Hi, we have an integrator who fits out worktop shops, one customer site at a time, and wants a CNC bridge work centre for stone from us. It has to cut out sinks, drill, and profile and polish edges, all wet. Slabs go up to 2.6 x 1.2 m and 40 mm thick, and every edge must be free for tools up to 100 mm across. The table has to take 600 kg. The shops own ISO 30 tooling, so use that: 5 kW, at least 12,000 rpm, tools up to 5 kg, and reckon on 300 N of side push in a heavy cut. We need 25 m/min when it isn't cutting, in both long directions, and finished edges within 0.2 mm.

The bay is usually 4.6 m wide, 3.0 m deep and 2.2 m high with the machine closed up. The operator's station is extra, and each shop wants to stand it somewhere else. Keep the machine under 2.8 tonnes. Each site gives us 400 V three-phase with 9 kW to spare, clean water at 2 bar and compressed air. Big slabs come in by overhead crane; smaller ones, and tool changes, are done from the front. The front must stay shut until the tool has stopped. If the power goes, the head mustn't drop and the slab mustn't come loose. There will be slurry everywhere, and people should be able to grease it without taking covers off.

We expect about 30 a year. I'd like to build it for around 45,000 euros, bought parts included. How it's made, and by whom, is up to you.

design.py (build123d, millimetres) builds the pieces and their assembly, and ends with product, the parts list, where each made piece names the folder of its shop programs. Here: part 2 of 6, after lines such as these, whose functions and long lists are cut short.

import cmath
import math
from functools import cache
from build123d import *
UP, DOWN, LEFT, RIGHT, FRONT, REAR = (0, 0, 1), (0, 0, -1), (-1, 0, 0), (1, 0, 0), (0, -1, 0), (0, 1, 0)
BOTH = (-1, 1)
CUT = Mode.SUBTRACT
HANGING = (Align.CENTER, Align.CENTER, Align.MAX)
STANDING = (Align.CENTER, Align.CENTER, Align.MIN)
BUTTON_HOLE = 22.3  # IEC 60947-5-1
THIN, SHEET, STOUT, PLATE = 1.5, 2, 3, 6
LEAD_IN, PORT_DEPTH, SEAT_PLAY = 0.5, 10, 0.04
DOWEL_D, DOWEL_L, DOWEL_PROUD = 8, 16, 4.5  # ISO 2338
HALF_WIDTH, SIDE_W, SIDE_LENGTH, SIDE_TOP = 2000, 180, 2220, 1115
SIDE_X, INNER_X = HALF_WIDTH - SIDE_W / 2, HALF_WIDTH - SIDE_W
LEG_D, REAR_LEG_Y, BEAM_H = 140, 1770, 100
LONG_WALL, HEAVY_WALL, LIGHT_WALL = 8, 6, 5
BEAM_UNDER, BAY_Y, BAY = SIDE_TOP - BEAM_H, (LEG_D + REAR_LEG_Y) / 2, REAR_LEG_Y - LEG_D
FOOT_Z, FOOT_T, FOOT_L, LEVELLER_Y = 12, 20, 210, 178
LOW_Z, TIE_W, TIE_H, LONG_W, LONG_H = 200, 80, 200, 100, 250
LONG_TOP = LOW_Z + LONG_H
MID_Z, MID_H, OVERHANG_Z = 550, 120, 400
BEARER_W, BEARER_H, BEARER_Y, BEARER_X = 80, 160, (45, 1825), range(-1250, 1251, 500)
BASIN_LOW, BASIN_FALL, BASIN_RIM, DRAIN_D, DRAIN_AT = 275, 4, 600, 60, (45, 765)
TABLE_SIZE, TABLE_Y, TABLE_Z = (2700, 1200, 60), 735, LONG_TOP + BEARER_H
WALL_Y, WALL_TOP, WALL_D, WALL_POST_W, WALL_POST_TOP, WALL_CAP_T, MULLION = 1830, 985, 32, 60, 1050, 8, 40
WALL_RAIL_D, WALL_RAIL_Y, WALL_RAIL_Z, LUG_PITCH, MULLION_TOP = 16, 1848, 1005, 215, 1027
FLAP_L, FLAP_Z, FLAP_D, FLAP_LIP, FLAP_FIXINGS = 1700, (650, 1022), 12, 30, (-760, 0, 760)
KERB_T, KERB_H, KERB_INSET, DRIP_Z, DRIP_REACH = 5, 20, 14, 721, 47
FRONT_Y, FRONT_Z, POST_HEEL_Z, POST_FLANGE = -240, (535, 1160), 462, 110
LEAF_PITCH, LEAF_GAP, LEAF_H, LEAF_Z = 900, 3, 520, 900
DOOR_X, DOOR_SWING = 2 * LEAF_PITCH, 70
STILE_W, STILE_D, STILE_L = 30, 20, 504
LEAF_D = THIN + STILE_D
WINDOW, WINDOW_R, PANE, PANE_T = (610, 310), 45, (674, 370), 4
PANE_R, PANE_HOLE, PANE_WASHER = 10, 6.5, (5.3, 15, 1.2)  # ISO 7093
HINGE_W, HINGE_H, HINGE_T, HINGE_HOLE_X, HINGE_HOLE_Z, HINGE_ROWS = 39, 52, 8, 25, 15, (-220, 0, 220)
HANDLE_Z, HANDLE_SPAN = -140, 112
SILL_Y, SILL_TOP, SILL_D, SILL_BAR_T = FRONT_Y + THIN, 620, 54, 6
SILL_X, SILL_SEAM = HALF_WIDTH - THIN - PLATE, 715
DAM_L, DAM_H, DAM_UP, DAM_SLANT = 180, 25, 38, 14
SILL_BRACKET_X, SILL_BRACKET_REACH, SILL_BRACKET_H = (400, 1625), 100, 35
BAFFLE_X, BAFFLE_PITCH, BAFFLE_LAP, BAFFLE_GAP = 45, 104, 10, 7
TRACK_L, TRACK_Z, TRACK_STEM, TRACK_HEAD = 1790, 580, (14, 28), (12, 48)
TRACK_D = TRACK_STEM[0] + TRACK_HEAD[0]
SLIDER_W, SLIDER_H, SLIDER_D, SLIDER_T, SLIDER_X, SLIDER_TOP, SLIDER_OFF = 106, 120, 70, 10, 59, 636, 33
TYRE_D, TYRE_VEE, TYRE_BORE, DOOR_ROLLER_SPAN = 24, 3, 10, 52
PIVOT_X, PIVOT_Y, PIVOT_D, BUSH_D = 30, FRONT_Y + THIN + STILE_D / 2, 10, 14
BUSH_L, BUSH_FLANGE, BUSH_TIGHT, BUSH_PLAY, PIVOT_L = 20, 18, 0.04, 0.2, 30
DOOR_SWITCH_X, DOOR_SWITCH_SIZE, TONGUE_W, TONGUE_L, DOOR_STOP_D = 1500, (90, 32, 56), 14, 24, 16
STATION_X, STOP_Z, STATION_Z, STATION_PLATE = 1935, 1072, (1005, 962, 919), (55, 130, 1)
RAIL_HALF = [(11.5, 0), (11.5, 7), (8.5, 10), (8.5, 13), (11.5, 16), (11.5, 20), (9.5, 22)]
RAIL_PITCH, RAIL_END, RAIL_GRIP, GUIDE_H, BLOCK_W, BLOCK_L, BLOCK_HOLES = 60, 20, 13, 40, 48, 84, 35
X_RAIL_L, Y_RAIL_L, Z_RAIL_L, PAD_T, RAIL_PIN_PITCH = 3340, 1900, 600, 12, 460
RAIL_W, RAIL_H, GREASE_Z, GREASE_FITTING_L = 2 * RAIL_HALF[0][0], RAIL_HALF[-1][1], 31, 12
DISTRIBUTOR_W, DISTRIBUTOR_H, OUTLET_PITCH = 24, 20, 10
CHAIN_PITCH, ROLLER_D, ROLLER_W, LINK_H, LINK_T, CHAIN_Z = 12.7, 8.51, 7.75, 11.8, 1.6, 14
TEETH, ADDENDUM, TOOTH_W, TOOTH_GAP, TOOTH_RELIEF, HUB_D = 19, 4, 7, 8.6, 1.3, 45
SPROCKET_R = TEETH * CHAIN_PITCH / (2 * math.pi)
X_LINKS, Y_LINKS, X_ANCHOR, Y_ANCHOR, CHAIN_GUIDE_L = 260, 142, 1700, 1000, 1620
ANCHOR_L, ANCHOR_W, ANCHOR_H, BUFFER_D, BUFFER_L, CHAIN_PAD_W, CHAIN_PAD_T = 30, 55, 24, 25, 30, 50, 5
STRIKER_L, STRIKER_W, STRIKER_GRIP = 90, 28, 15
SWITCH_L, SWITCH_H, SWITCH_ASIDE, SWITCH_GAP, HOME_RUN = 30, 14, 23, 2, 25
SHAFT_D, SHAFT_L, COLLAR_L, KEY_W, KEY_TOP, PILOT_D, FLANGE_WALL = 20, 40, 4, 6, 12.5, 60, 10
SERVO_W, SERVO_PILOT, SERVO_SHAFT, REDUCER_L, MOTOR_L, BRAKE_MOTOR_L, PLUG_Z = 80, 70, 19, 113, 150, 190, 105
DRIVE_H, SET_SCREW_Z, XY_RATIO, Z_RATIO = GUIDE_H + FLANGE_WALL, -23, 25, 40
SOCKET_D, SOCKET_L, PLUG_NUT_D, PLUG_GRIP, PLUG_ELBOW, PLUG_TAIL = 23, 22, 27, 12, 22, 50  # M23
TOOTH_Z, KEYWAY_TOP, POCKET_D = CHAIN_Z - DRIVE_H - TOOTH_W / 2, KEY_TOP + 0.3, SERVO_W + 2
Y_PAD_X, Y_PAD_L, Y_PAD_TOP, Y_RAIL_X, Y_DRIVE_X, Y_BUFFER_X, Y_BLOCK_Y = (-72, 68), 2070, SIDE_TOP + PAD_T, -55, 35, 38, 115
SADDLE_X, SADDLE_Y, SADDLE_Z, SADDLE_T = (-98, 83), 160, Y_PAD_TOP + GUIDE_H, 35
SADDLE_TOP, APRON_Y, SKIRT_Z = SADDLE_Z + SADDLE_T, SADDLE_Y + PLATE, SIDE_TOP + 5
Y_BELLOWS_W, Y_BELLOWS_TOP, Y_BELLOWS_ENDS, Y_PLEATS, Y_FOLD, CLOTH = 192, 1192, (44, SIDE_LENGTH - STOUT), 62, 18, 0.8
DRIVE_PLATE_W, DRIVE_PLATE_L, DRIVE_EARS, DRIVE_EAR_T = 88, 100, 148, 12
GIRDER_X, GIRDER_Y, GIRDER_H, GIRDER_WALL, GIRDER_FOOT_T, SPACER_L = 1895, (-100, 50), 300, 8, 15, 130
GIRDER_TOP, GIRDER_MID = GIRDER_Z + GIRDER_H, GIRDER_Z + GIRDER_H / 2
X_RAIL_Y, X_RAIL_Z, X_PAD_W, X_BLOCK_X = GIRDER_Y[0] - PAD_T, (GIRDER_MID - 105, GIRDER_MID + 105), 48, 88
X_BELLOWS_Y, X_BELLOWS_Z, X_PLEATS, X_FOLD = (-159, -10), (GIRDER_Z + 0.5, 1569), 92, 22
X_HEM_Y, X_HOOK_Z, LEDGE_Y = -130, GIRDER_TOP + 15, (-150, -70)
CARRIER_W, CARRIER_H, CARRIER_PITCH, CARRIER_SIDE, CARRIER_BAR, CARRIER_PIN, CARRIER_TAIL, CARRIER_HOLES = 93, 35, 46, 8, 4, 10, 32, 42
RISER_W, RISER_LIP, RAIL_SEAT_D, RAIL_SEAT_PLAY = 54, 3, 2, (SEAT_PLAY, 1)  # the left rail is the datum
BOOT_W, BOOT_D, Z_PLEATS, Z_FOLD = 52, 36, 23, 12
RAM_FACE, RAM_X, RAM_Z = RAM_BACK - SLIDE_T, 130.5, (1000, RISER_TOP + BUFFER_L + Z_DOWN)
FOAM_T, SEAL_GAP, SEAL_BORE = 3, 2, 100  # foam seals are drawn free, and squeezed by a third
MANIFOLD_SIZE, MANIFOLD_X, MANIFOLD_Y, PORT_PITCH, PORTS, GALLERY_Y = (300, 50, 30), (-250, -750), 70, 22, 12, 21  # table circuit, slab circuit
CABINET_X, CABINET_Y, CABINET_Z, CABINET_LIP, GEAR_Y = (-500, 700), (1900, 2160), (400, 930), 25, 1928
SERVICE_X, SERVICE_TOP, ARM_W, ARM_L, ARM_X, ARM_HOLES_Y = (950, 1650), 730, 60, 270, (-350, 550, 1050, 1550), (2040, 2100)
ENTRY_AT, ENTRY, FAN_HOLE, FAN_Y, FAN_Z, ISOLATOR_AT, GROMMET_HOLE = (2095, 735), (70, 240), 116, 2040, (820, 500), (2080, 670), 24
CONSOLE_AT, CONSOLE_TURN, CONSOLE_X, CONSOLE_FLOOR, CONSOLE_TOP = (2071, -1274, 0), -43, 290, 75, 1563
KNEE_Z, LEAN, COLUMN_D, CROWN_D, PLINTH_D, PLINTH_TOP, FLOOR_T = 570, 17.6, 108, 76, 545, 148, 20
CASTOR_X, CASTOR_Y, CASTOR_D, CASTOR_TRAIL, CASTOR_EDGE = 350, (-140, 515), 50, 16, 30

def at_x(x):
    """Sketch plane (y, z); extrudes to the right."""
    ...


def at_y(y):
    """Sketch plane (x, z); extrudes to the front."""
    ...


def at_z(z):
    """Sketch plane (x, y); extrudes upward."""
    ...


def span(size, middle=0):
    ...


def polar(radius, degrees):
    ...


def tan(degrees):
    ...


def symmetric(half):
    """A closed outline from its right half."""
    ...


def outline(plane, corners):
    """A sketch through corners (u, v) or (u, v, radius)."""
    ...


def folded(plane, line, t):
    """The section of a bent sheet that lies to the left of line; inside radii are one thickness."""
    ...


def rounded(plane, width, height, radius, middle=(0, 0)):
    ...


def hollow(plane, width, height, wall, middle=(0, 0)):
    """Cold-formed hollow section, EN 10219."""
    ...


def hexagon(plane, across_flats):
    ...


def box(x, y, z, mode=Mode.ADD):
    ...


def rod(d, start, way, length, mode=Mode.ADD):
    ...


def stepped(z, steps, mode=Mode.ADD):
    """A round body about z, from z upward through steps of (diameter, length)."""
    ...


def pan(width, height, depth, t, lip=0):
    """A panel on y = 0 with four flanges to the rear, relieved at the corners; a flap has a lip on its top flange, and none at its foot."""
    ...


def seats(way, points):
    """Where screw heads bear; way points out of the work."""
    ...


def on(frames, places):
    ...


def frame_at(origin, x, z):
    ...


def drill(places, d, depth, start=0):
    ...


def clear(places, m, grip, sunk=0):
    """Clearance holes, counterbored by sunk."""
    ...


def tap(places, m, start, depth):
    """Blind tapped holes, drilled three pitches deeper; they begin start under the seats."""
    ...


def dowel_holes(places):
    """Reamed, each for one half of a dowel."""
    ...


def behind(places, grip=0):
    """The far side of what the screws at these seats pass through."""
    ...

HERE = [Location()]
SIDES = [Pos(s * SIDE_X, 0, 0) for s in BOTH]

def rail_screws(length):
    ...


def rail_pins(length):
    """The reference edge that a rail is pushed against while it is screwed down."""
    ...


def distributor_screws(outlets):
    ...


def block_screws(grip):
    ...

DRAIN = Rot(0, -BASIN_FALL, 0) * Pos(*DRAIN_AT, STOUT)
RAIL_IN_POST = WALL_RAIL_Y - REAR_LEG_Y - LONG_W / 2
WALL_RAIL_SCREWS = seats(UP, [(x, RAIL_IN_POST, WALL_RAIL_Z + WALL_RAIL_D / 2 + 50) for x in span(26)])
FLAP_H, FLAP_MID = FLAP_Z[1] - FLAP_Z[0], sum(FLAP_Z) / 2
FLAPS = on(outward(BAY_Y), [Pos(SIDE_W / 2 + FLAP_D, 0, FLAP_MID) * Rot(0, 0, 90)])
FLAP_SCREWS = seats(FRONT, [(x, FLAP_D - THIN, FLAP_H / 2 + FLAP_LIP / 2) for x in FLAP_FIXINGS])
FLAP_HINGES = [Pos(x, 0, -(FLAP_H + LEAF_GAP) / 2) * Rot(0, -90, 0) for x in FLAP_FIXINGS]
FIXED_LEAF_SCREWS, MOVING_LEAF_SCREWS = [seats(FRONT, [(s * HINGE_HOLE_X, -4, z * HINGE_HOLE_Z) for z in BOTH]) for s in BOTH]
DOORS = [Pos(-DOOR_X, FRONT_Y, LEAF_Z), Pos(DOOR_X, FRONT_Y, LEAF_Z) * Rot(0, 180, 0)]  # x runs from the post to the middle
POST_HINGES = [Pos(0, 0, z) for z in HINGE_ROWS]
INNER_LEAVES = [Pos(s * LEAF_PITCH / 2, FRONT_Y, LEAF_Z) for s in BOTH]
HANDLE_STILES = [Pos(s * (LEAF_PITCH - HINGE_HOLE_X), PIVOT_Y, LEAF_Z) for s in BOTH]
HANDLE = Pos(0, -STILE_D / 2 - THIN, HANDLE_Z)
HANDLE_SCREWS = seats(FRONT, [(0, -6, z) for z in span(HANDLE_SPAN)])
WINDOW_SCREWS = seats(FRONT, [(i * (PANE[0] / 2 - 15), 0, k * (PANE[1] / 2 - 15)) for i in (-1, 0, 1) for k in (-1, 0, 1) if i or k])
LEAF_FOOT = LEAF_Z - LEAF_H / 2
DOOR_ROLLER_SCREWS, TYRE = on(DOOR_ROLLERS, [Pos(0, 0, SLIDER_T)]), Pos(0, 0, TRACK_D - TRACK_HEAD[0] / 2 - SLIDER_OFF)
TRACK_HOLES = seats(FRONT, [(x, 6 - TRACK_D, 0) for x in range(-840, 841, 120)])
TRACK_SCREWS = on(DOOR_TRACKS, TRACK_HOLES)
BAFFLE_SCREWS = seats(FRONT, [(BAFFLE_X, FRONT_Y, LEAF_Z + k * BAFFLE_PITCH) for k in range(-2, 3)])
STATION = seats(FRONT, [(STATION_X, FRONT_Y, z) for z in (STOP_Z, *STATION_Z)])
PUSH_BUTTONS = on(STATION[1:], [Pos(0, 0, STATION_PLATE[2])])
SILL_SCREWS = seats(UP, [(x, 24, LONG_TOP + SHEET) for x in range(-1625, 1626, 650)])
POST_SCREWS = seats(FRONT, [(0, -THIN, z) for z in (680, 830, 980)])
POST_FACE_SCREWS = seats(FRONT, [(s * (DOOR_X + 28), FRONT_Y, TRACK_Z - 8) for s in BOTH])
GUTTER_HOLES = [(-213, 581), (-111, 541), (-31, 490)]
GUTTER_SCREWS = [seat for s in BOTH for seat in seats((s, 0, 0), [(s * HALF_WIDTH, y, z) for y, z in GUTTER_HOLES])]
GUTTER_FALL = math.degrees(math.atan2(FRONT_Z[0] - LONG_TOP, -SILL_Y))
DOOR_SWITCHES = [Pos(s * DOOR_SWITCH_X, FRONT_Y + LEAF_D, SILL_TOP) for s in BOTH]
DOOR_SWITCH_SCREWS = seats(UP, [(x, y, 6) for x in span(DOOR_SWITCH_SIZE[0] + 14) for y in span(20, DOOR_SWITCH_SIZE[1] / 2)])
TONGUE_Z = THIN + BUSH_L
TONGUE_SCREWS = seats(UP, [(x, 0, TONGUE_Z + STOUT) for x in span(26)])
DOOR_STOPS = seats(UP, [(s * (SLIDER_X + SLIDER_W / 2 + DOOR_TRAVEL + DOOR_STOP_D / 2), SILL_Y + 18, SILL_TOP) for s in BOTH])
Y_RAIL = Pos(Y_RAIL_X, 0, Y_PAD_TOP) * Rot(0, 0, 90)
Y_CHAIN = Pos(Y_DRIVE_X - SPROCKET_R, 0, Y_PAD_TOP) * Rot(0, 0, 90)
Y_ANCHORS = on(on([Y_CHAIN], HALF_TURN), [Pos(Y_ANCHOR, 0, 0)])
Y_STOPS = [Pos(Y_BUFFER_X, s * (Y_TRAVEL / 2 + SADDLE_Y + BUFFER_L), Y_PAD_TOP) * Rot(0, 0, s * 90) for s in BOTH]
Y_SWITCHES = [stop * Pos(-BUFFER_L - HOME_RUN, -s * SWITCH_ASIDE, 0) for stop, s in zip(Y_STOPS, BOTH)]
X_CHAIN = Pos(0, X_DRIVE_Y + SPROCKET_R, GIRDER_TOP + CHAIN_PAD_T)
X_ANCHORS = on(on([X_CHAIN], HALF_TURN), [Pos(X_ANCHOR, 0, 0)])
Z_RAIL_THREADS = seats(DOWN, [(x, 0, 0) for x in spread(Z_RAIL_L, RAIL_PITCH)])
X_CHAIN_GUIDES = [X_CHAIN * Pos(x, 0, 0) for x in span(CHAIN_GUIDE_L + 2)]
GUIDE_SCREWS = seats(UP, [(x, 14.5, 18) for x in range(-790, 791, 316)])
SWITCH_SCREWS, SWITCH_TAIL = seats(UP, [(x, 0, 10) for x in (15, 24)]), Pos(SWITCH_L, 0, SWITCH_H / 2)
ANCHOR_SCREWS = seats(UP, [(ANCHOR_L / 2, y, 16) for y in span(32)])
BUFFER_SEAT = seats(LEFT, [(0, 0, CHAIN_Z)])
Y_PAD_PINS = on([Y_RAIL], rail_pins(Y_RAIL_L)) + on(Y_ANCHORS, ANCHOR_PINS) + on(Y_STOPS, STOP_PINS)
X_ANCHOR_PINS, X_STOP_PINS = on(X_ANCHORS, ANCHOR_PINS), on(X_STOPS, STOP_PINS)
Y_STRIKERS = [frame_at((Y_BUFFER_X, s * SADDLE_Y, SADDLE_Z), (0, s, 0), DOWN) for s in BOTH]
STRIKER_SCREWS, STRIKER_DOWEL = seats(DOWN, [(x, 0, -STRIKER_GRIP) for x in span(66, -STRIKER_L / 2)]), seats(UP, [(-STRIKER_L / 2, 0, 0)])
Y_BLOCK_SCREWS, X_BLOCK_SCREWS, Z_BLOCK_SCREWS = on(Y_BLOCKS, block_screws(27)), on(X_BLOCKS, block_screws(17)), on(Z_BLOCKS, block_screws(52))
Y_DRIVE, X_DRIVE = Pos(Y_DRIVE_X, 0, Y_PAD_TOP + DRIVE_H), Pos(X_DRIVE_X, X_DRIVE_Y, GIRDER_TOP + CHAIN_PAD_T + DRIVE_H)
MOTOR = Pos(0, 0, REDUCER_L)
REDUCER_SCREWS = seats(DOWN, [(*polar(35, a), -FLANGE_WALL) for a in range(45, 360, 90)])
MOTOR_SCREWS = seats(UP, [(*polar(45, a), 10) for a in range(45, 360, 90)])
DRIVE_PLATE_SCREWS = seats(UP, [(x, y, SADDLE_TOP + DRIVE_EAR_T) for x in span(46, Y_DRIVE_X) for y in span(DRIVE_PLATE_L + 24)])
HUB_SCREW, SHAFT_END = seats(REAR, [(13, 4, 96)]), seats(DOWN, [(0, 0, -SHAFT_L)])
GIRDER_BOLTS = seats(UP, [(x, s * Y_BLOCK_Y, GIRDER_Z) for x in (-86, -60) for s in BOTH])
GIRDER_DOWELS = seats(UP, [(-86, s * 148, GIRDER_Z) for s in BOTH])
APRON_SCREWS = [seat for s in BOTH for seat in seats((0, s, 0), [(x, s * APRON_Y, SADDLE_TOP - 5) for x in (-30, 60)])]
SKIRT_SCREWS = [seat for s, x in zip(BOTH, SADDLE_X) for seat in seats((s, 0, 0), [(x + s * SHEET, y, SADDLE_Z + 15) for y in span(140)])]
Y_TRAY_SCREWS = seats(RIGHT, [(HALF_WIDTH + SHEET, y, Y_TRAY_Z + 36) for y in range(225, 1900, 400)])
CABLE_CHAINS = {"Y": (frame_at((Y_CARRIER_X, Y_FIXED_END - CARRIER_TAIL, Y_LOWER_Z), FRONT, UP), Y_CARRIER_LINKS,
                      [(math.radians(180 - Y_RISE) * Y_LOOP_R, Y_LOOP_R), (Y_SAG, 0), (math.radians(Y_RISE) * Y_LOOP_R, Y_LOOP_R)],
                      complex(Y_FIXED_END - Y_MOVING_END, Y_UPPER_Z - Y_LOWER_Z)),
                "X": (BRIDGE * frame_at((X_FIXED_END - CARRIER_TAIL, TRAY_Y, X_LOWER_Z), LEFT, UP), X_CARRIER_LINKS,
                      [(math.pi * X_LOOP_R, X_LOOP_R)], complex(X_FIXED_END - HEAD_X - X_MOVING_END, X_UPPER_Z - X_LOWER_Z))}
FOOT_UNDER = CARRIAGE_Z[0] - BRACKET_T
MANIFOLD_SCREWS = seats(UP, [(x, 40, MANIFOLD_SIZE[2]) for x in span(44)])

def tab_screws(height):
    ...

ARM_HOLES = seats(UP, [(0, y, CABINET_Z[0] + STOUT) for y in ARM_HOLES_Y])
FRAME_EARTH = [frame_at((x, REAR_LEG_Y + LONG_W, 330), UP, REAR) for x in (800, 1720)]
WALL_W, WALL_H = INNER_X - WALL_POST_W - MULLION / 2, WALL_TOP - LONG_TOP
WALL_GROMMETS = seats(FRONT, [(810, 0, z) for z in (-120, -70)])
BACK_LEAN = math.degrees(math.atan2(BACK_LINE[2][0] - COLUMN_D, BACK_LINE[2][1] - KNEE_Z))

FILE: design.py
BACK_BARS = [frame_at((0, COLUMN_D, 190), LEFT, REAR),
             *[Pos(0, COLUMN_D, KNEE_Z) * Rot(-BACK_LEAN, 0, 0) * frame_at((0, 0, up), LEFT, REAR) for up in (60, 1000)]]
BACK_SCREWS = seats(UP, [(x, 0, 0) for x in span(500)])
SKIN_X, SKIN_FOOT = CONSOLE_X - SHEET, CONSOLE_FLOOR + FLOOR_T
CASTORS = [Pos(s * CASTOR_X, y, CONSOLE_FLOOR) for s in BOTH for y in CASTOR_Y]
CONSOLE_GROMMET = seats(REAR, [(0, PLINTH_D, 112)])
COMPUTER, COMPUTER_SIZE = Pos(0, COLUMN_D / 2 - 4, CONSOLE_FLOOR + FLOOR_T) * Rot(0, 0, 90), (80, 300, 240)
DESK_TERMINALS, DESK_TERMINALS_SIZE = Pos(210, COLUMN_D / 2 - 2, CONSOLE_FLOOR + FLOOR_T), (50, 50, 110)
FLOOR_SCREWS = on([COMPUTER], tab_screws(COMPUTER_SIZE[1])) + on([DESK_TERMINALS], tab_screws(DESK_TERMINALS_SIZE[1]))


def within(frame, places):
    """Places as seen from a piece's own frame."""
    return on([frame.inverse()], places)


# ======== Frame ========
def make_leg(front):
    with BuildPart() as leg:
        extrude(hollow(at_z(FOOT_Z + FOOT_T), SIDE_W, LEG_D, HEAVY_WALL, (0, LEG_D / 2)), BEAM_UNDER - FOOT_Z - FOOT_T)
        if front:
            drill(POST_SCREWS, 6, HEAVY_WALL, THIN)
    return leg.part


def make_top_beam(tray):
    with BuildPart() as beam:
        extrude(hollow(at_y(SIDE_LENGTH - STOUT), SIDE_W, BEAM_H, HEAVY_WALL, (0, SIDE_TOP - BEAM_H / 2)), SIDE_LENGTH - 2 * STOUT)
        drill(within(SIDES[tray], on([FLAPS[tray]], FLAP_SCREWS)), 6, HEAVY_WALL, THIN)
        if tray:
            drill(within(SIDES[1], Y_TRAY_SCREWS), 6, HEAVY_WALL, SHEET)
    return beam.part


def make_tube_cap():
    with BuildPart() as cap:
        extrude(rounded(at_y(STOUT), SIDE_W, BEAM_H, 2 * HEAVY_WALL), STOUT)
        rod(GROMMET_HOLE, (-50, 0, 0), REAR, STOUT, CUT)  # vent and cable way
    return cap.part


def make_end_cap(width, height, wall):
    with BuildPart() as cap:
        extrude(rounded(Plane.XY, width, height, 2 * wall), STOUT)
    return cap.part


def make_bearer_cap():
    return make_end_cap(BEARER_W, BEARER_H, HEAVY_WALL)


def make_mullion_cap():
    return make_end_cap(MULLION, MULLION, 3)


def make_tube(width, height, wall, length):
    with BuildPart() as tube:
        extrude(hollow(at_y(length), width, height, wall), length)
    return tube.part


def make_middle_beam():
    return make_tube(SIDE_W, MID_H, LIGHT_WALL, BAY)


def make_side_tie():
    return make_tube(TIE_W, TIE_H, LIGHT_WALL, BAY)


def make_overhang_post():
    return make_tube(SIDE_W, BEAM_H, LIGHT_WALL, BEAM_UNDER - OVERHANG_Z)


def make_overhang_stub():
    return make_tube(SIDE_W, BEAM_H, LIGHT_WALL, SIDE_LENGTH - BEAM_H - REAR_LEG_Y - LEG_D)


def make_long_beam(front):
    with BuildPart() as beam:
        extrude(hollow(at_x(-INNER_X), LONG_W, LONG_H, LONG_WALL, (LONG_W / 2, LOW_Z + LONG_H / 2)), 2 * INNER_X)
        if front:
            drill(SILL_SCREWS, 6, LONG_WALL, SHEET)
        else:
            drill(within(Pos(0, REAR_LEG_Y, 0), FRAME_EARTH), 5, LONG_WALL)
    return beam.part


def make_bearer(manifold):
    with BuildPart() as bearer:
        extrude(hollow(at_y(BEARER_Y[1]), BEARER_W, BEARER_H, HEAVY_WALL, (0, LONG_TOP + BEARER_H / 2)), BEARER_Y[1] - BEARER_Y[0])
        if manifold:
            drill(on([Pos(0, MANIFOLD_Y, TABLE_Z)], MANIFOLD_SCREWS), 6, HEAVY_WALL, MANIFOLD_SIZE[2])
    return bearer.part


def make_cabinet_arm():
    with BuildPart() as arm:
        extrude(hollow(at_y(REAR_LEG_Y + LONG_W + ARM_L), ARM_W, ARM_W, HEAVY_WALL, (0, CABINET_Z[0] - ARM_W / 2)), ARM_L)
        drill(ARM_HOLES, 6, HEAVY_WALL, STOUT)
    return arm.part


def make_foot_plate():
    with BuildPart() as foot:
        extrude(rounded(Plane.XY, SIDE_W, FOOT_L, 10, (0, FOOT_L / 2)), FOOT_T)
        rod(20, (0, LEVELLER_Y, 0), UP, FOOT_T, CUT)
        rod(18, (0, LEG_D / 2, 0), UP, FOOT_T, CUT)  # drains the leg
    return foot.part


def make_levelling_foot():
    with BuildPart() as foot:
        revolve(outline(Plane.XZ, [(0, 0), (32, 0), (32, 4), (14, 9), (10, 9), (10, 99), (9, 100), (0, 100)]), Axis.Z)
        extrude(hexagon(at_z(100), 12), 12)
    return foot.part


def make_basin_half():
    width = REAR_LEG_Y - LONG_W
    with BuildPart() as basin:
        extrude(folded(at_y(width / 2), [polar(0.3, BASIN_FALL), (INNER_X, INNER_X * tan(BASIN_FALL)), (INNER_X, BASIN_RIM - BASIN_LOW)], STOUT), width)
        drill([DRAIN], DRAIN_D + 0.3, 2 * STOUT, -1)
    return basin.part


def make_pipe(d, wall, length):
    with BuildPart() as pipe:
        Cylinder(d / 2, length, align=HANGING)
        Cylinder(d / 2 - wall, length, align=HANGING, mode=CUT)
    return pipe.part


def make_drain():
    return make_pipe(DRAIN_D, 3, 70)


def make_wall_rail():
    return make_pipe(WALL_RAIL_D, 2, 2 * (INNER_X - 8))


def make_wall_panel(hose):
    with BuildPart() as panel:
        pan(WALL_W, WALL_H, WALL_D, SHEET)
        if hose:
            drill(WALL_GROMMETS, GROMMET_HOLE, SHEET)
    return panel.part


def make_wall_lug():
    foot, face = WALL_TOP - WALL_RAIL_Z, WALL_Y - WALL_RAIL_Y
    toe = [(face - 8, foot), (face - 8, foot - 25, 3), (face, foot - 25), (face, foot)]
    with BuildPart() as lug:
        extrude(outline(at_x(-PLATE / 2), [(14, foot), (14, 26, 10), (-14, 26, 10), *toe]), PLATE)
        rod(WALL_RAIL_D + 0.3, (-PLATE / 2, 0, 0), RIGHT, PLATE, CUT)
    return lug.part


def make_wall_post():
    with BuildPart() as post:
        extrude(hollow(at_z(LONG_TOP), WALL_POST_W, LONG_W, 3), WALL_POST_TOP - LONG_TOP)
        rod(WALL_RAIL_D + 0.3, (-WALL_POST_W / 2, RAIL_IN_POST, WALL_RAIL_Z), RIGHT, WALL_POST_W, CUT)
    return post.part


def make_wall_post_cap():
    with BuildPart() as cap:
        extrude(rounded(at_z(WALL_POST_TOP), WALL_POST_W, LONG_W, 6), WALL_CAP_T)
        drill(WALL_RAIL_SCREWS, 8, 20)
    return cap.part


def make_mullion():
    with BuildPart() as post:
        extrude(hollow(at_z(LONG_TOP), MULLION, MULLION, 3), MULLION_TOP - LONG_TOP)
        rod(WALL_RAIL_D + 0.5, (-MULLION / 2, 0, WALL_RAIL_Z), RIGHT, MULLION, CUT)
    return post.part


def make_table():
    with BuildPart() as table:
        Box(*TABLE_SIZE, align=STANDING)
        chamfer(table.edges().group_by(Axis.Z)[-1], 3)
    return table.part


def make_side_flap():
    with BuildPart() as flap:
        pan(FLAP_L, FLAP_H, FLAP_D, THIN, FLAP_LIP)
        clear(FLAP_SCREWS, 6, THIN)
        clear(on(FLAP_HINGES, MOVING_LEAF_SCREWS), 5, 6)
    return flap.part


def make_flap_drip():  # leads the spray from the flap in over the kerb
    z, length = DRIP_Z - FLAP_MID, BAY - 4
    with BuildPart() as drip:
        extrude(folded(at_x(-length / 2), [(THIN, z + 20), (THIN, z), (DRIP_REACH, z - 25)], THIN), length)
    return drip.part


def make_kerb():  # seal-welded to the middle beam and both legs, so that the beam drains to the basin
    with BuildPart() as kerb:
        Box(KERB_T, BAY, KERB_H, align=STANDING)
    return kerb.part


def make_hinge_pad():
    with BuildPart() as pad:
        box((-HINGE_W, -4), (0, FLAP_D), span(HINGE_H + 8))
        drill(FIXED_LEAF_SCREWS, 5, 20)
    return pad.part


# ======== Sill, posts and folding doors ========
def make_sill(k):  # in three lengths for the brake, butt-welded and dressed
    left, right = (-SILL_X, -SILL_SEAM, SILL_SEAM, SILL_X)[k:k + 2]
    line = [(SILL_Y + SILL_D, SILL_TOP), (SILL_Y, SILL_TOP), (SILL_Y, FRONT_Z[0]), (0, LONG_TOP), (40, LONG_TOP)]
    with BuildPart() as sill:
        extrude(folded(at_x(left), line, SHEET), right - left)
        with Locations(*on(SIDES, [Pos(0, 0, LONG_TOP) * Rot(-GUTTER_FALL, 0, 0) * Pos(0, 30, 0)])):
            Box(SIDE_W + 4, 80, 60, mode=CUT)  # clears the legs
        clear(SILL_SCREWS + POST_FACE_SCREWS + DOOR_STOPS, 6, 4)
        clear(TRACK_SCREWS, 5, TRACK_D)
        clear(on(DOOR_SWITCHES, DOOR_SWITCH_SCREWS), 4, 10)
    return sill.part


def make_sill_bar():  # takes the track's screws
    with BuildPart() as bar:
        box(span(2 * DOOR_X + 100), (SILL_Y + SHEET, SILL_Y + SHEET + SILL_BAR_T), span(40, TRACK_Z))
        drill(TRACK_SCREWS, 5, 40)
        drill(POST_FACE_SCREWS, 6, 20)
    return bar.part


def make_sill_bracket():
    reach, top = -SILL_BRACKET_REACH, LONG_TOP + SILL_BRACKET_REACH * tan(GUTTER_FALL)
    with BuildPart() as bracket:
        extrude(outline(at_x(-PLATE / 2), [(0, LONG_TOP - SILL_BRACKET_H), (0, LONG_TOP), (reach, top), (reach, top - 12, 4)]), PLATE)
    return bracket.part


def make_gutter_end():
    front, rear = SILL_Y + THIN, -10
    with BuildPart() as end:
        extrude(outline(at_x(-PLATE / 2), [*[(y, LONG_TOP - y * tan(GUTTER_FALL)) for y in (front, rear)], (rear, 525, 6), (front, SILL_TOP - 10, 6)]), PLATE)
        for y, z in GUTTER_HOLES:
            rod(6, (-PLATE / 2, y, z), RIGHT, PLATE, CUT)
    return end.part


def make_gutter_dam():  # leads the gutter's water past the leg into the basin
    with BuildPart() as dam:
        Box(DAM_L, STOUT, DAM_H, align=STANDING)
    return dam.part


def make_post(s):
    line = [(s * x, y) for x, y in [(DOOR_X + LEAF_GAP / 2, FRONT_Y), (HALF_WIDTH, FRONT_Y), (HALF_WIDTH, 0), (HALF_WIDTH - POST_FLANGE, 0)]][::s]
    rake = [(FRONT_Y, POST_HEEL_Z), (-2 * THIN, POST_HEEL_Z), (FRONT_Y + 2 * THIN, FRONT_Z[0]), (FRONT_Y, FRONT_Z[0])]
    with BuildPart() as post:
        extrude(folded(at_z(POST_HEEL_Z), line, THIN), FRONT_Z[1] - POST_HEEL_Z)
        extrude(outline(at_x(-HALF_WIDTH), rake), 2 * HALF_WIDTH, mode=CUT)
        clear(on(SIDES, POST_SCREWS) + POST_FACE_SCREWS + GUTTER_SCREWS, 6, THIN)
        clear(on(on(DOORS, POST_HINGES), FIXED_LEAF_SCREWS), 5, 6)
        if s > 0:
            drill(STATION, BUTTON_HOLE, THIN)
    return post.part


def make_post_cap():
    with BuildPart() as cap:
        extrude(rounded(at_z(-THIN), HALF_WIDTH - DOOR_X - 2 * THIN, -FRONT_Y - 2 * THIN, 2), THIN)
    return cap.part


def make_button_plate():
    width, height, thickness = STATION_PLATE
    with BuildPart() as plate:
        extrude(rounded(at_y(FRONT_Y), width, height, 6, (STATION_X, STATION_Z[1])), thickness)
        drill(PUSH_BUTTONS, BUTTON_HOLE, thickness)
    return plate.part


def make_leaf(inner=0):
    """An outer leaf, or the left (-1) or right (1) inner one."""
    with BuildPart() as leaf:
        pan(LEAF_PITCH - LEAF_GAP, LEAF_H, LEAF_D, THIN)
        extrude(rounded(at_y(THIN), *WINDOW, WINDOW_R), THIN, mode=CUT)
        clear(WINDOW_SCREWS, 5, THIN)
        if inner:
            clear(within(INNER_LEAVES[inner > 0], on([HANDLE_STILES[inner > 0] * HANDLE], HANDLE_SCREWS)), 5, 8)
            rod(BUSH_D + 0.5, (inner * (PIVOT_X - LEAF_PITCH / 2), PIVOT_Y - FRONT_Y, -LEAF_H / 2), UP, THIN, CUT)
        else:
            clear(on(on([Pos(-LEAF_PITCH / 2, 0, 0)], POST_HINGES), MOVING_LEAF_SCREWS), 5, 6)
        if inner > 0:
            clear(within(INNER_LEAVES[1], BAFFLE_SCREWS), 5, THIN)
    return leaf.part


def make_door_baffle():
    """Keeps the spray from the gap between the doors, and stands far enough behind it for either door to open first."""
    web, back, length = LEAF_GAP + 2 * THIN, FRONT_Y + LEAF_D + BAFFLE_GAP, 4 * BAFFLE_PITCH + 30
    with BuildPart() as baffle:
        extrude(folded(at_z(LEAF_Z - length / 2), [(-BAFFLE_LAP, back), (web, back), (web, FRONT_Y + THIN), (BAFFLE_X + 12, FRONT_Y + THIN)], THIN), length)
        clear(BAFFLE_SCREWS, 5, 2 * THIN)
    return baffle.part


def make_stile(handle):
    with BuildPart() as stile:
        Box(STILE_W, STILE_D, STILE_L)
        drill(seats(REAR, [(0, STILE_D / 2, row + s * HINGE_HOLE_Z) for row in HINGE_ROWS for s in BOTH]), 5, STILE_D)
        if handle:
            drill(on([HANDLE], HANDLE_SCREWS), 5, 30)
    return stile.part


def make_window():
    with BuildPart() as pane:
        extrude(rounded(at_y(PANE_T), *PANE, PANE_R), PANE_T)
        drill(WINDOW_SCREWS, PANE_HOLE, PANE_T)
    return pane.part


def make_window_gasket():  # self-adhesive on both faces
    with BuildPart() as gasket:
        extrude(rounded(at_y(FOAM_T), *PANE, PANE_R), FOAM_T)
        extrude(rounded(at_y(FOAM_T), *[size + 2 * FOAM_T for size in WINDOW], WINDOW_R + FOAM_T), FOAM_T, mode=CUT)
        drill(WINDOW_SCREWS, PANE_HOLE, FOAM_T)
    return gasket.part


def make_hinge_leaf(moving):
    s, knuckle = BOTH[moving], HINGE_H / 2
    with BuildPart() as leaf:
        extrude(outline(Plane.XZ, [(0, -knuckle), (s * HINGE_W, -knuckle, 7), (s * HINGE_W, knuckle, 7), (0, knuckle)]), HINGE_T)
        rod(15.6, (0, -HINGE_T, -knuckle), UP, HINGE_H, CUT)
        box(span(LEAF_GAP), (0, -HINGE_T), span(HINGE_H), CUT)
        for z in [span(knuckle - 0.2)] if moving else [(-knuckle, -knuckle / 2), (knuckle / 2, knuckle)]:
            rod(15, (0, -HINGE_T, z[0]), UP, z[1] - z[0])
            box((s * 3, s * 10), (-2, -HINGE_T), z)
        rod(6.1 if moving else 6, (0, -HINGE_T, -knuckle), UP, HINGE_H, CUT if moving else Mode.ADD)
        clear(MOVING_LEAF_SCREWS if moving else FIXED_LEAF_SCREWS, 5, 4, 4)
    return leaf.part


def make_handle():
    end = HANDLE_SPAN / 2
    bow = [(0, -end - 12), (-40, -end - 8, 22), (-40, end + 8, 22), (0, end + 12), (0, end - 10), (-27, end - 12, 10), (-27, 12 - end, 10), (0, 10 - end)]
    with BuildPart() as handle:
        extrude(outline(at_x(-11), bow), 22)
        clear(HANDLE_SCREWS, 5, 6, 40)
    return handle.part


def make_door_track():
    """Both edges of its head are vees of 90 degrees, with the crests taken off."""
    stem, neck, vee, head = TRACK_STEM[0], TRACK_STEM[1] / 2, TRACK_HEAD[0] / 2, TRACK_HEAD[1] / 2
    half = [(neck, 0), (neck, stem), (head - vee, stem), *[(head - LEAD_IN, y) for y in span(2 * LEAD_IN, stem + vee)], (head - vee, TRACK_D)]
    with BuildPart() as track:
        extrude(outline(at_x(-TRACK_L / 2), [(-y, z) for z, y in symmetric(half)]), TRACK_L)
        clear(TRACK_HOLES, 5, TRACK_D, 6)
    return track.part


def make_slider():
    face, top = -SLIDER_OFF - SLIDER_T, SLIDER_TOP - TRACK_Z
    with BuildPart() as slider:
        box(span(SLIDER_W), (face, -SLIDER_OFF), (top - SLIDER_H, top))
        box(span(SLIDER_W), (face, face + SLIDER_D), (top - SLIDER_T, top))
        clear(DOOR_ROLLER_SCREWS, 6, SLIDER_T)
        drill(seats(UP, [(s * (SLIDER_X - PIVOT_X), PIVOT_Y - SILL_Y, top) for s in BOTH]), 8, SLIDER_T)
    return slider.part


def make_roller_hub():  # the lower ones are eccentric, to set the play
    length = SLIDER_OFF - TRACK_STEM[0]
    with BuildPart() as hub:
        stepped(-length - 2, [(TYRE_BORE + 4, 1.9), (TYRE_BORE, TRACK_HEAD[0] + 0.2), (TYRE_BORE + 4, length - TRACK_HEAD[0] - 0.1)])
        drill(HERE, 6, length + 2)
    return hub.part


def make_roller_tyre():
    bore, rim, side = TYRE_BORE / 2 + 0.03, TYRE_D / 2, TRACK_HEAD[0] / 2
    with BuildPart() as tyre:
        revolve(outline(Plane.XZ, [(bore, -side), (rim, -side), (rim, -TYRE_VEE), (rim - TYRE_VEE, 0), (rim, TYRE_VEE), (rim, side), (bore, side)]), Axis.Z)
    return tyre.part


def make_door_block(pivot):  # takes the pivot's bush, or the tongue of the door's lock
    with BuildPart() as block:
        extrude(rounded(at_x(-22), STILE_D, BUSH_L, 2, (0, THIN + BUSH_L / 2)), 44)
        if pivot:
            rod(BUSH_D, (0, 0, THIN), UP, BUSH_L, CUT)
        else:
            drill(TONGUE_SCREWS, 5, BUSH_L, STOUT)
    return block.part


def make_pivot_screw():  # ISO 7379
    with BuildPart() as screw:
        stepped(-13, [(8, 13), (PIVOT_D, PIVOT_L), (16, 7)])
        extrude(hexagon(at_z(PIVOT_L + 7), 5), -4, mode=CUT)
    return screw.part


def make_pivot_bush():  # its flange lies under the leaf, and carries it on the slider
    seat, bore, rim, thrust = (BUSH_D + BUSH_TIGHT) / 2, (PIVOT_D + BUSH_PLAY) / 2, BUSH_FLANGE / 2, -3
    with BuildPart() as bush:
        revolve(outline(Plane.XZ, [(bore, thrust), (rim, thrust), (rim, 0), (seat, 0), (seat, BUSH_L - LEAD_IN), (seat - LEAD_IN, BUSH_L), (bore, BUSH_L)]), Axis.Z)
    return bush.part


def make_door_stop():
    with BuildPart() as stop:
        stepped(-12, [(6, 12), (DOOR_STOP_D, 15)])
    return stop.part


def make_door_switch():
    """Guard lock: a sprung bolt inside it drops into the tongue's eye, and only its solenoid lifts it."""
    (width, depth, height), slot = DOOR_SWITCH_SIZE, LEAF_FOOT + TONGUE_Z + STOUT / 2 - SILL_TOP
    with BuildPart() as switch:
        box(span(width + 26), (0, depth), (0, 6))
        extrude(rounded(at_y(depth), width, height - 3, 3, (0, (height + 3) / 2)), depth)
        box(span(TONGUE_W + 12), (0, TONGUE_L + 3), span(STOUT + 3, slot), CUT)
        clear(DOOR_SWITCH_SCREWS, 4, 6)
    return switch.part


def make_door_tongue():
    with BuildPart() as tongue:
        extrude(outline(at_z(TONGUE_Z), symmetric([(20, -7), (20, 8), (TONGUE_W / 2, 8), (TONGUE_W / 2, STILE_D / 2 + TONGUE_L, 3)])), STOUT)
        box(span(7), span(8, STILE_D / 2 + TONGUE_L - 10), (TONGUE_Z, TONGUE_Z + STOUT), CUT)
        clear(TONGUE_SCREWS, 5, STOUT)
    return tongue.part


# ======== Guides and chain drives, shared by the axes ========
def make_rail(length):  # the bolt caps are left out
    with BuildPart() as rail:
        extrude(outline(at_x(-length / 2), symmetric(RAIL_HALF)), length)
        clear(rail_screws(length), 6, RAIL_GRIP, 10)
    return rail.part


def make_z_rail():
    """Tapped from below, so that the right one is tightened from the ram's face once the ram has been run in its blocks."""
    with BuildPart() as rail:
        extrude(outline(at_x(-Z_RAIL_L / 2), symmetric(RAIL_HALF)), Z_RAIL_L)
        chamfer(rail.edges().filter_by(Axis.X, reverse=True), LEAD_IN)
        drill(Z_RAIL_THREADS, 6, 12)
    return rail.part


def make_guide_block():
    with BuildPart() as block:
        box(span(58), span(BLOCK_W), (5.5, GUIDE_H))
        box(span(BLOCK_L), span(BLOCK_W - 2), (6, GUIDE_H - 1.5))  # return caps with their seals
        with BuildSketch(at_x(-BLOCK_L / 2)):
            Polygon(*symmetric(RAIL_HALF), align=None)
            offset(amount=0.03, kind=Kind.INTERSECTION)
        extrude(amount=BLOCK_L, mode=CUT)
        drill(block_screws(0), 6, 10)
        rod(8, (BLOCK_L / 2, 0, GREASE_Z), RIGHT, GREASE_FITTING_L)  # takes the grease line
    return block.part


def make_distributor(outlets):
    """Meters grease to each guide block; its nipple stands out through the sheet that it is screwed to."""
    with BuildPart() as distributor:
        Box(outlets * OUTLET_PITCH + 24, DISTRIBUTOR_W, DISTRIBUTOR_H, align=STANDING)
        stepped(-16, [(6.5, 4), (4.5, 3), (9, 9)])  # DIN 71412
        drill(distributor_screws(outlets), 5, 12, SHEET)
    return distributor.part


def distributor_holes(place, outlets):
    drill([place], 12, SHEET)
    clear(on([place], distributor_screws(outlets)), 5, SHEET)


def make_y_pad():
    with BuildPart() as pad:
        box(Y_PAD_X, span(Y_PAD_L), (SIDE_TOP, Y_PAD_TOP))
        drill(on([Y_RAIL], rail_screws(Y_RAIL_L)), 6, 40)
        drill(on([Y_CHAIN], GUIDE_SCREWS), 5, 40)
        drill(on(Y_ANCHORS + Y_STOPS, ANCHOR_SCREWS), 8, 40)
        drill(on(Y_SWITCHES, SWITCH_SCREWS), 4, 40)
        drill(Y_PAD_PINS, DOWEL_D, PAD_T)
    return pad.part


def make_x_pad():
    with BuildPart() as pad:
        Box(X_RAIL_L + 20, X_PAD_W, PAD_T, align=HANGING)
        drill(rail_screws(X_RAIL_L), 6, 40)
        drill(rail_pins(X_RAIL_L), DOWEL_D, PAD_T)
    return pad.part


def make_roller_chain(links, anchor):
    end, inner = links * CHAIN_PITCH / 2, ROLLER_W / 2
    with BuildPart() as chain:
        with GridLocations(CHAIN_PITCH, 0, links + 1, 1):
            Cylinder(ROLLER_D / 2, ROLLER_W + 2 * LINK_T)
        for layer, s in enumerate(BOTH):
            with BuildSketch(*[at_z(z * (inner + (layer + 0.5) * LINK_T) - LINK_T / 2) for z in BOTH]):
                with Locations((s * CHAIN_PITCH / 2, 0)), GridLocations(2 * CHAIN_PITCH, 0, links // 2, 1):
                    SlotCenterToCenter(CHAIN_PITCH, LINK_H - layer)
            extrude(amount=LINK_T)
        for s in BOTH:
            box((s * (end - 2), s * (end + 16)), span(10), span(10))
            rod(8, (s * (end + 16), 0, 0), (s, 0, 0), anchor + ANCHOR_L + 2 - end)
    return chain.part


def make_chain_guide():
    """Its rib runs between the link plates, carries the chain and backs the rollers. Wide holes let the mesh be set."""
    wall, rib, top = LINK_H / 2 + 0.3, ROLLER_D / 2 + 0.05, CHAIN_Z + ROLLER_W / 2 - 0.03
    with BuildPart() as guide:
        extrude(outline(at_x(-CHAIN_GUIDE_L / 2), [(wall, 0), (22.5, 0), (22.5, 24), (wall, 24), (wall, top), (rib, top), (rib, top - 7.4), (wall, top - 7.4)]), CHAIN_GUIDE_L)
        clear(GUIDE_SCREWS, 6, 18, 6)
    return guide.part

def make_chain_pad():
    """Ground on the welded girder, square to the X pads, so that the chain lies level with its sprocket."""
    with BuildPart() as pad:
        box(span(2 * (X_ANCHOR + ANCHOR_L)), span(CHAIN_PAD_W, X_CHAIN.position.Y), (GIRDER_TOP, GIRDER_TOP + CHAIN_PAD_T))
        clear(on(X_CHAIN_GUIDES, GUIDE_SCREWS), 5, 30)
        clear(on(X_ANCHORS, ANCHOR_SCREWS), 8, 30)
        drill(X_ANCHOR_PINS, DOWEL_D, CHAIN_PAD_T)
    return pad.part


def make_anchor_block(hole):
    with BuildPart() as block:
        box((0, ANCHOR_L), span(ANCHOR_W), (0, ANCHOR_H))
        clear(ANCHOR_SCREWS, 8, 16, 10)
        drill(BUFFER_SEAT, hole, ANCHOR_L)
    return block.part


def make_chain_anchor():
    return make_anchor_block(8.5)


def make_buffer_block():
    return make_anchor_block(8)


def make_buffer():
    with BuildPart() as buffer:
        stepped(-12, [(8, 12), (BUFFER_D, BUFFER_L)])
        fillet(buffer.edges().sort_by(Axis.Z)[-1], 3)
    return buffer.part


def make_striker(depth):
    """Meets a buffer; a dowel and two screws lead the blow into the saddle or the carriage."""
    with BuildPart() as striker:
        box((-STRIKER_L, 0), span(STRIKER_W), (0, depth))
        tap(STRIKER_SCREWS, 8, STRIKER_GRIP, 17)
        dowel_holes(behind(STRIKER_DOWEL))
    return striker.part


def make_y_striker():
    return make_striker(GUIDE_H - 2)


def make_x_striker():
    return make_striker(GUIDE_H + PAD_T - 2)


def make_home_switch():
    with BuildPart() as switch:
        box((0, SWITCH_L), span(SWITCH_H), (0, SWITCH_H))
        clear(SWITCH_SCREWS, 4, 10, 4)
    return switch.part


def flank(gap, side, share):
    """A point on a tooth flank: the involute of the pitch circle, which rolls evenly along a straight chain."""
    roll = share * math.sqrt((1 + ADDENDUM / SPROCKET_R) ** 2 - 1)
    return polar(SPROCKET_R * math.hypot(1, roll), gap + side * math.degrees(TOOTH_GAP / 2 / SPROCKET_R + roll - math.atan(roll)))


def keyed_bore(z):
    rod(SHAFT_D, (0, 0, z[0]), UP, z[1] - z[0], CUT)
    box((0, KEYWAY_TOP), span(KEY_W), z, CUT)  # DIN 6885


def make_sprocket():
    step, beyond = 360 / TEETH, SPROCKET_R + ADDENDUM + LEAD_IN
    with BuildPart() as sprocket:
        with BuildSketch(at_z(TOOTH_Z)):
            with BuildLine():
                for gap in [90 + k * step for k in range(TEETH)]:
                    ThreePointArc(flank(gap, -1, 0), polar(SPROCKET_R - TOOTH_GAP / 2, gap), flank(gap, 1, 0))
                    ThreePointArc([flank(gap, 1, share) for share in (0, 0.6, 1)])
                    RadiusArc(flank(gap, 1, 1), flank(gap + step, -1, 1), -SPROCKET_R - ADDENDUM)
                    ThreePointArc([flank(gap + step, -1, share) for share in (1, 0.6, 0)])
            make_face()
        extrude(amount=TOOTH_W)
        for s, z in zip(BOTH, (TOOTH_Z, TOOTH_Z + TOOTH_W)):  # side relief, which leads the teeth in between the link plates
            revolve(outline(Plane.XZ, [(SPROCKET_R + LEAD_IN, z), (beyond, z), (beyond, z - s * TOOTH_RELIEF)]), Axis.Z, mode=CUT)
        rod(HUB_D, (0, 0, TOOTH_Z), UP, -TOOTH_Z - COLLAR_L)
        chamfer(sprocket.edges().sort_by(Axis.Z)[-1], 1)
        keyed_bore((TOOTH_Z, 0))
        rod(6, (0, 0, SET_SCREW_Z), RIGHT, HUB_D / 2, CUT)
    return sprocket.part


def make_reducer_case():
    with BuildPart() as case:
        stepped(-3, [(PILOT_D - 0.04, 3), (SERVO_W, 78)])
        extrude(rounded(at_z(78), SERVO_W, SERVO_W, 5), REDUCER_L - 78)
        stepped(-3, [(25.06, 22.95), (66, 52.1), (25.06, 5.9), (44, REDUCER_L - 81.45), (SERVO_PILOT, 3.5)], CUT)
        drill(HUB_SCREW, 9, SERVO_W / 2, -SERVO_W / 2)  # way for the key, on the open side
        drill(REDUCER_SCREWS, 6, 12, FLANGE_WALL)
        drill(on([MOTOR], MOTOR_SCREWS), 6, 14, 10)
    return case.part


def make_reducer_output():  # planet carrier and keyed shaft
    with BuildPart() as carrier:
        stepped(-SHAFT_L, [(SHAFT_D, SHAFT_L - COLLAR_L), (25, COLLAR_L + 20), (62, 42)])
        chamfer(carrier.edges().sort_by(Axis.Z)[0], 0.5)
        box((5, KEY_TOP), span(KEY_W), (3 - SHAFT_L, -COLLAR_L - 3))
        drill(SHAFT_END, 6, 16)
    return carrier.part


def make_reducer_input():  # sun shaft with its clamping hub
    with BuildPart() as sun:
        stepped(62.05, [(34, 9.95), (25, 6), (38, 26)])
        rod(SERVO_SHAFT, (0, 0, 77), UP, 30, CUT)
        box(span(40), span(1.5), (88, REDUCER_L), CUT)
        clear(HUB_SCREW, 4, 4, 15)
        drill(HUB_SCREW, 4, 24)
    return sun.part


def make_motor_case(length):
    with BuildPart() as case:
        extrude(rounded(Plane.XY, SERVO_W, SERVO_W, 5), 10)
        with BuildSketch(at_z(10)) as stator:
            Rectangle(SERVO_W, SERVO_W)
            chamfer(stator.vertices(), 24.5)
        extrude(amount=length - 35)
        rod(68, (0, 0, length - 25), UP, 25)  # encoder cap
        rod(SERVO_PILOT - 0.04, (0, 0, 0), DOWN, 3)
        rod(SOCKET_D, (0, SERVO_W / 2, PLUG_Z), REAR, SOCKET_L)  # keyed M23 socket
        stepped(-3, [(20.06, 22.95), (46, 75.1), (12.06, 20)], CUT)
        clear(MOTOR_SCREWS, 6, 10)
    return case.part


def make_plug(angled):
    with BuildPart() as plug:
        stepped(-PLUG_GRIP, [(PLUG_NUT_D, PLUG_GRIP + 8), (24, PLUG_ELBOW + 4 if angled else PLUG_TAIL - 8)])
        if angled:
            rod(20, (0, 0, PLUG_ELBOW), RIGHT, PLUG_TAIL)
        drill(HERE, SOCKET_D, PLUG_GRIP)
    return plug.part


def make_motor_rotor():
    with BuildPart() as rotor:
        stepped(-35, [(SERVO_SHAFT, 32), (20, 23), (44, 75), (12, 18)])
        chamfer(rotor.edges().sort_by(Axis.Z)[0], 0.5)
    return rotor.part


def make_bellows(length, pleats, fold, section):
    """Pleated cloth along x; section(inset) is its line in (y, z)."""
    creases = []  # the stiffener in each fold is left out
    for k in range(2 * pleats + 1):
        line = section(fold * (k % 2)) + section(fold * (k % 2) + CLOTH)[::-1]
        creases.append(Face(Wire.make_polygon([(k * length / (2 * pleats), y, z) for y, z in line])))
    with BuildPart() as bellows:
        loft(creases, ruled=True, clean=False)
    return bellows.part


def make_y_bellows(length):
    return make_bellows(length, Y_PLEATS, Y_FOLD, lambda d: symmetric([(Y_BELLOWS_W / 2 - d, SKIRT_Z), (Y_BELLOWS_W / 2 - d, Y_BELLOWS_TOP - d)]))


def make_x_bellows(length):
    """Its hem runs on the girder's ledge; its top rides on the chain guide, and hooks behind it."""
    (front, rear), (low, high) = X_BELLOWS_Y, X_BELLOWS_Z
    return make_bellows(length, X_PLEATS, X_FOLD, lambda d: [(X_HEM_Y, low + d), (front + d, low + d), (front + d, high - d), (rear - d, high - d), (rear - d, X_HOOK_Z)])


def make_z_boot():  # shuts a Z rail in against the ram's back
    return make_bellows(FOOT_UNDER - RAM_Z[0], Z_PLEATS, Z_FOLD, lambda d: symmetric([(BOOT_W / 2 - d, RAIL_SEAT_D + 1), (BOOT_W / 2 - d, BOOT_D - d)]))


def knuckle(x, back, eye):
    """One end of a cable chain link, with its cheeks running back: outer cheeks with eyes, or inner ones with pins."""
    outside, middle = CARRIER_W / 2, (CARRIER_W - CARRIER_SIDE) / 2
    near, far = (middle + 0.1, outside) if eye else (outside - CARRIER_SIDE, middle - 0.1)
    for s in BOTH:
        rod(CARRIER_H, (x, s * near, 0), (0, s, 0), far - near)
        box((x, back), (s * near, s * far), span(CARRIER_H))
        box(span(8, back), (s * (outside - CARRIER_SIDE), s * outside), span(CARRIER_H))
        rod(CARRIER_PIN + 0.2 * eye, (x, s * near, 0), (0, s, 0), outside - near, CUT if eye else Mode.ADD)


@cache
def make_carrier_link():  # its stop lugs are left out
    with BuildPart() as link:
        knuckle(0, CARRIER_PITCH / 2, True)
        knuckle(CARRIER_PITCH, CARRIER_PITCH / 2, False)
        for z in span(CARRIER_H - CARRIER_BAR - 1):
            box(span(16, CARRIER_PITCH / 2), span(CARRIER_W - 2 * CARRIER_SIDE - 0.4), span(CARRIER_BAR, z))
            box(span(8, CARRIER_PITCH / 2), span(CARRIER_W - 2), span(CARRIER_BAR, z))
        box(span(8, CARRIER_PITCH / 2), span(CARRIER_W - 2), span(1))  # shelf between the motor leads and the hoses
    return link.part


def make_carrier_end(moving):
    floor = 2 - CARRIER_H / 2
    with BuildPart() as end:
        knuckle(0, -CARRIER_TAIL - 8, moving)
        box(span(24, -CARRIER_TAIL), span(CARRIER_W), (-CARRIER_H / 2, floor))
        clear(seats(UP, [(-CARRIER_TAIL, y, floor) for y in span(CARRIER_HOLES)]), 5, 2)
    return end.part


def along_runs(runs, distance):
    """The point, as x + iz, so far along straights and arcs, each (length, radius or 0)."""
    point, way = 0j, 1
    for length, radius in runs:
        step = min(length, distance)
        turn = cmath.exp(1j * step / radius) if radius else 1
        point, way, distance = point + way * (1j * radius * (1 - turn) if radius else step), way * turn, distance - step
    return point + way * distance


@cache
def carrier_pose(axis, travel=0):
    """Pin and slope of each link of a cable chain, when its axis has run so far."""
    _, count, loop, end = CABLE_CHAINS[axis]
    around = sum(length for length, _ in loop)
    lower = (count * CARRIER_PITCH - around - along_runs(loop, around).real + end.real - travel) / 2
    for _ in range(4):
        runs, pins, distance = [(lower, 0), *loop], [0j], 0
        while len(pins) <= count:
            for _ in range(5):
                distance += CARRIER_PITCH - abs(along_runs(runs, distance) - pins[-1])
            pins.append(along_runs(runs, distance))
        lower += (end.real - travel - pins[-1].real) / 2
    return [(a, abs(math.degrees(cmath.phase(b - a)))) for a, b in zip(pins, pins[1:])]


def carrier_links(axis):
    """Each link's body and place."""
    return {f"{axis} link {k}": CABLE_CHAINS[axis][0] * Pos(pin.real, 0, pin.imag) * Rot(0, -slope, 0) for k, (pin, slope) in enumerate(carrier_pose(axis), 1)}


def carrier_bends(axis, travel=0):
    slopes = [slope for _, slope in carrier_pose(axis, travel)]
    return {f"{axis} link {k}": b - a for k, (a, b) in enumerate(zip([0, *slopes], slopes), 1)}


# ======== Y axis ========
def reducer_seat(drive):
    """Pilot bore, pocket and screw holes for a reducer's output flange."""
    drill([drive], PILOT_D, FLANGE_WALL)
    drill([drive], POCKET_D, 40, -40)
    with Locations(drive):
        Cone(PILOT_D / 2, PILOT_D / 2 + LEAD_IN, LEAD_IN, align=HANGING, mode=CUT)
    clear(on([drive], REDUCER_SCREWS), 6, FLANGE_WALL)


def make_saddle():
    with BuildPart() as saddle:
        box(SADDLE_X, span(2 * SADDLE_Y), (SADDLE_Z, SADDLE_TOP))
        extrude(rounded(at_z(SADDLE_Z), 2 * DRIVE_PLATE_W + 1, DRIVE_PLATE_L + 2 * SEAT_PLAY, 10, (Y_DRIVE_X + DRIVE_PLATE_W / 2, 0)), SADDLE_T, mode=CUT)
        tap(DRIVE_PLATE_SCREWS, 8, DRIVE_EAR_T, 20)
        clear(on(Y_STRIKERS, STRIKER_SCREWS), 8, STRIKER_GRIP, SADDLE_T - STRIKER_GRIP)
        dowel_holes(on(Y_STRIKERS, STRIKER_DOWEL))
        clear(Y_BLOCK_SCREWS, 6, SADDLE_T, 10)
        tap(GIRDER_BOLTS, 10, GIRDER_FOOT_T, 23)
        drill(GIRDER_DOWELS, DOWEL_D, GIRDER_FOOT_T + SADDLE_T)
        tap(APRON_SCREWS, 5, PLATE, 12)
        tap(SKIRT_SCREWS, 5, SHEET, 12)
    return saddle.part


def make_drive_plate():
    """Sits in the saddle's fork, whose flanks take the thrust. It slides out of mesh, and lifts out with motor, reducer and sprocket."""
    with BuildPart() as plate:
        extrude(rounded(at_z(SADDLE_Z), DRIVE_PLATE_W, DRIVE_PLATE_L, 12, (Y_DRIVE_X, 0)), SADDLE_T)
        extrude(rounded(at_z(SADDLE_TOP), DRIVE_PLATE_W, DRIVE_EARS, 12, (Y_DRIVE_X, 0)), DRIVE_EAR_T)
        reducer_seat(Y_DRIVE)
        clear(DRIVE_PLATE_SCREWS, 8, DRIVE_EAR_T)
    return plate.part
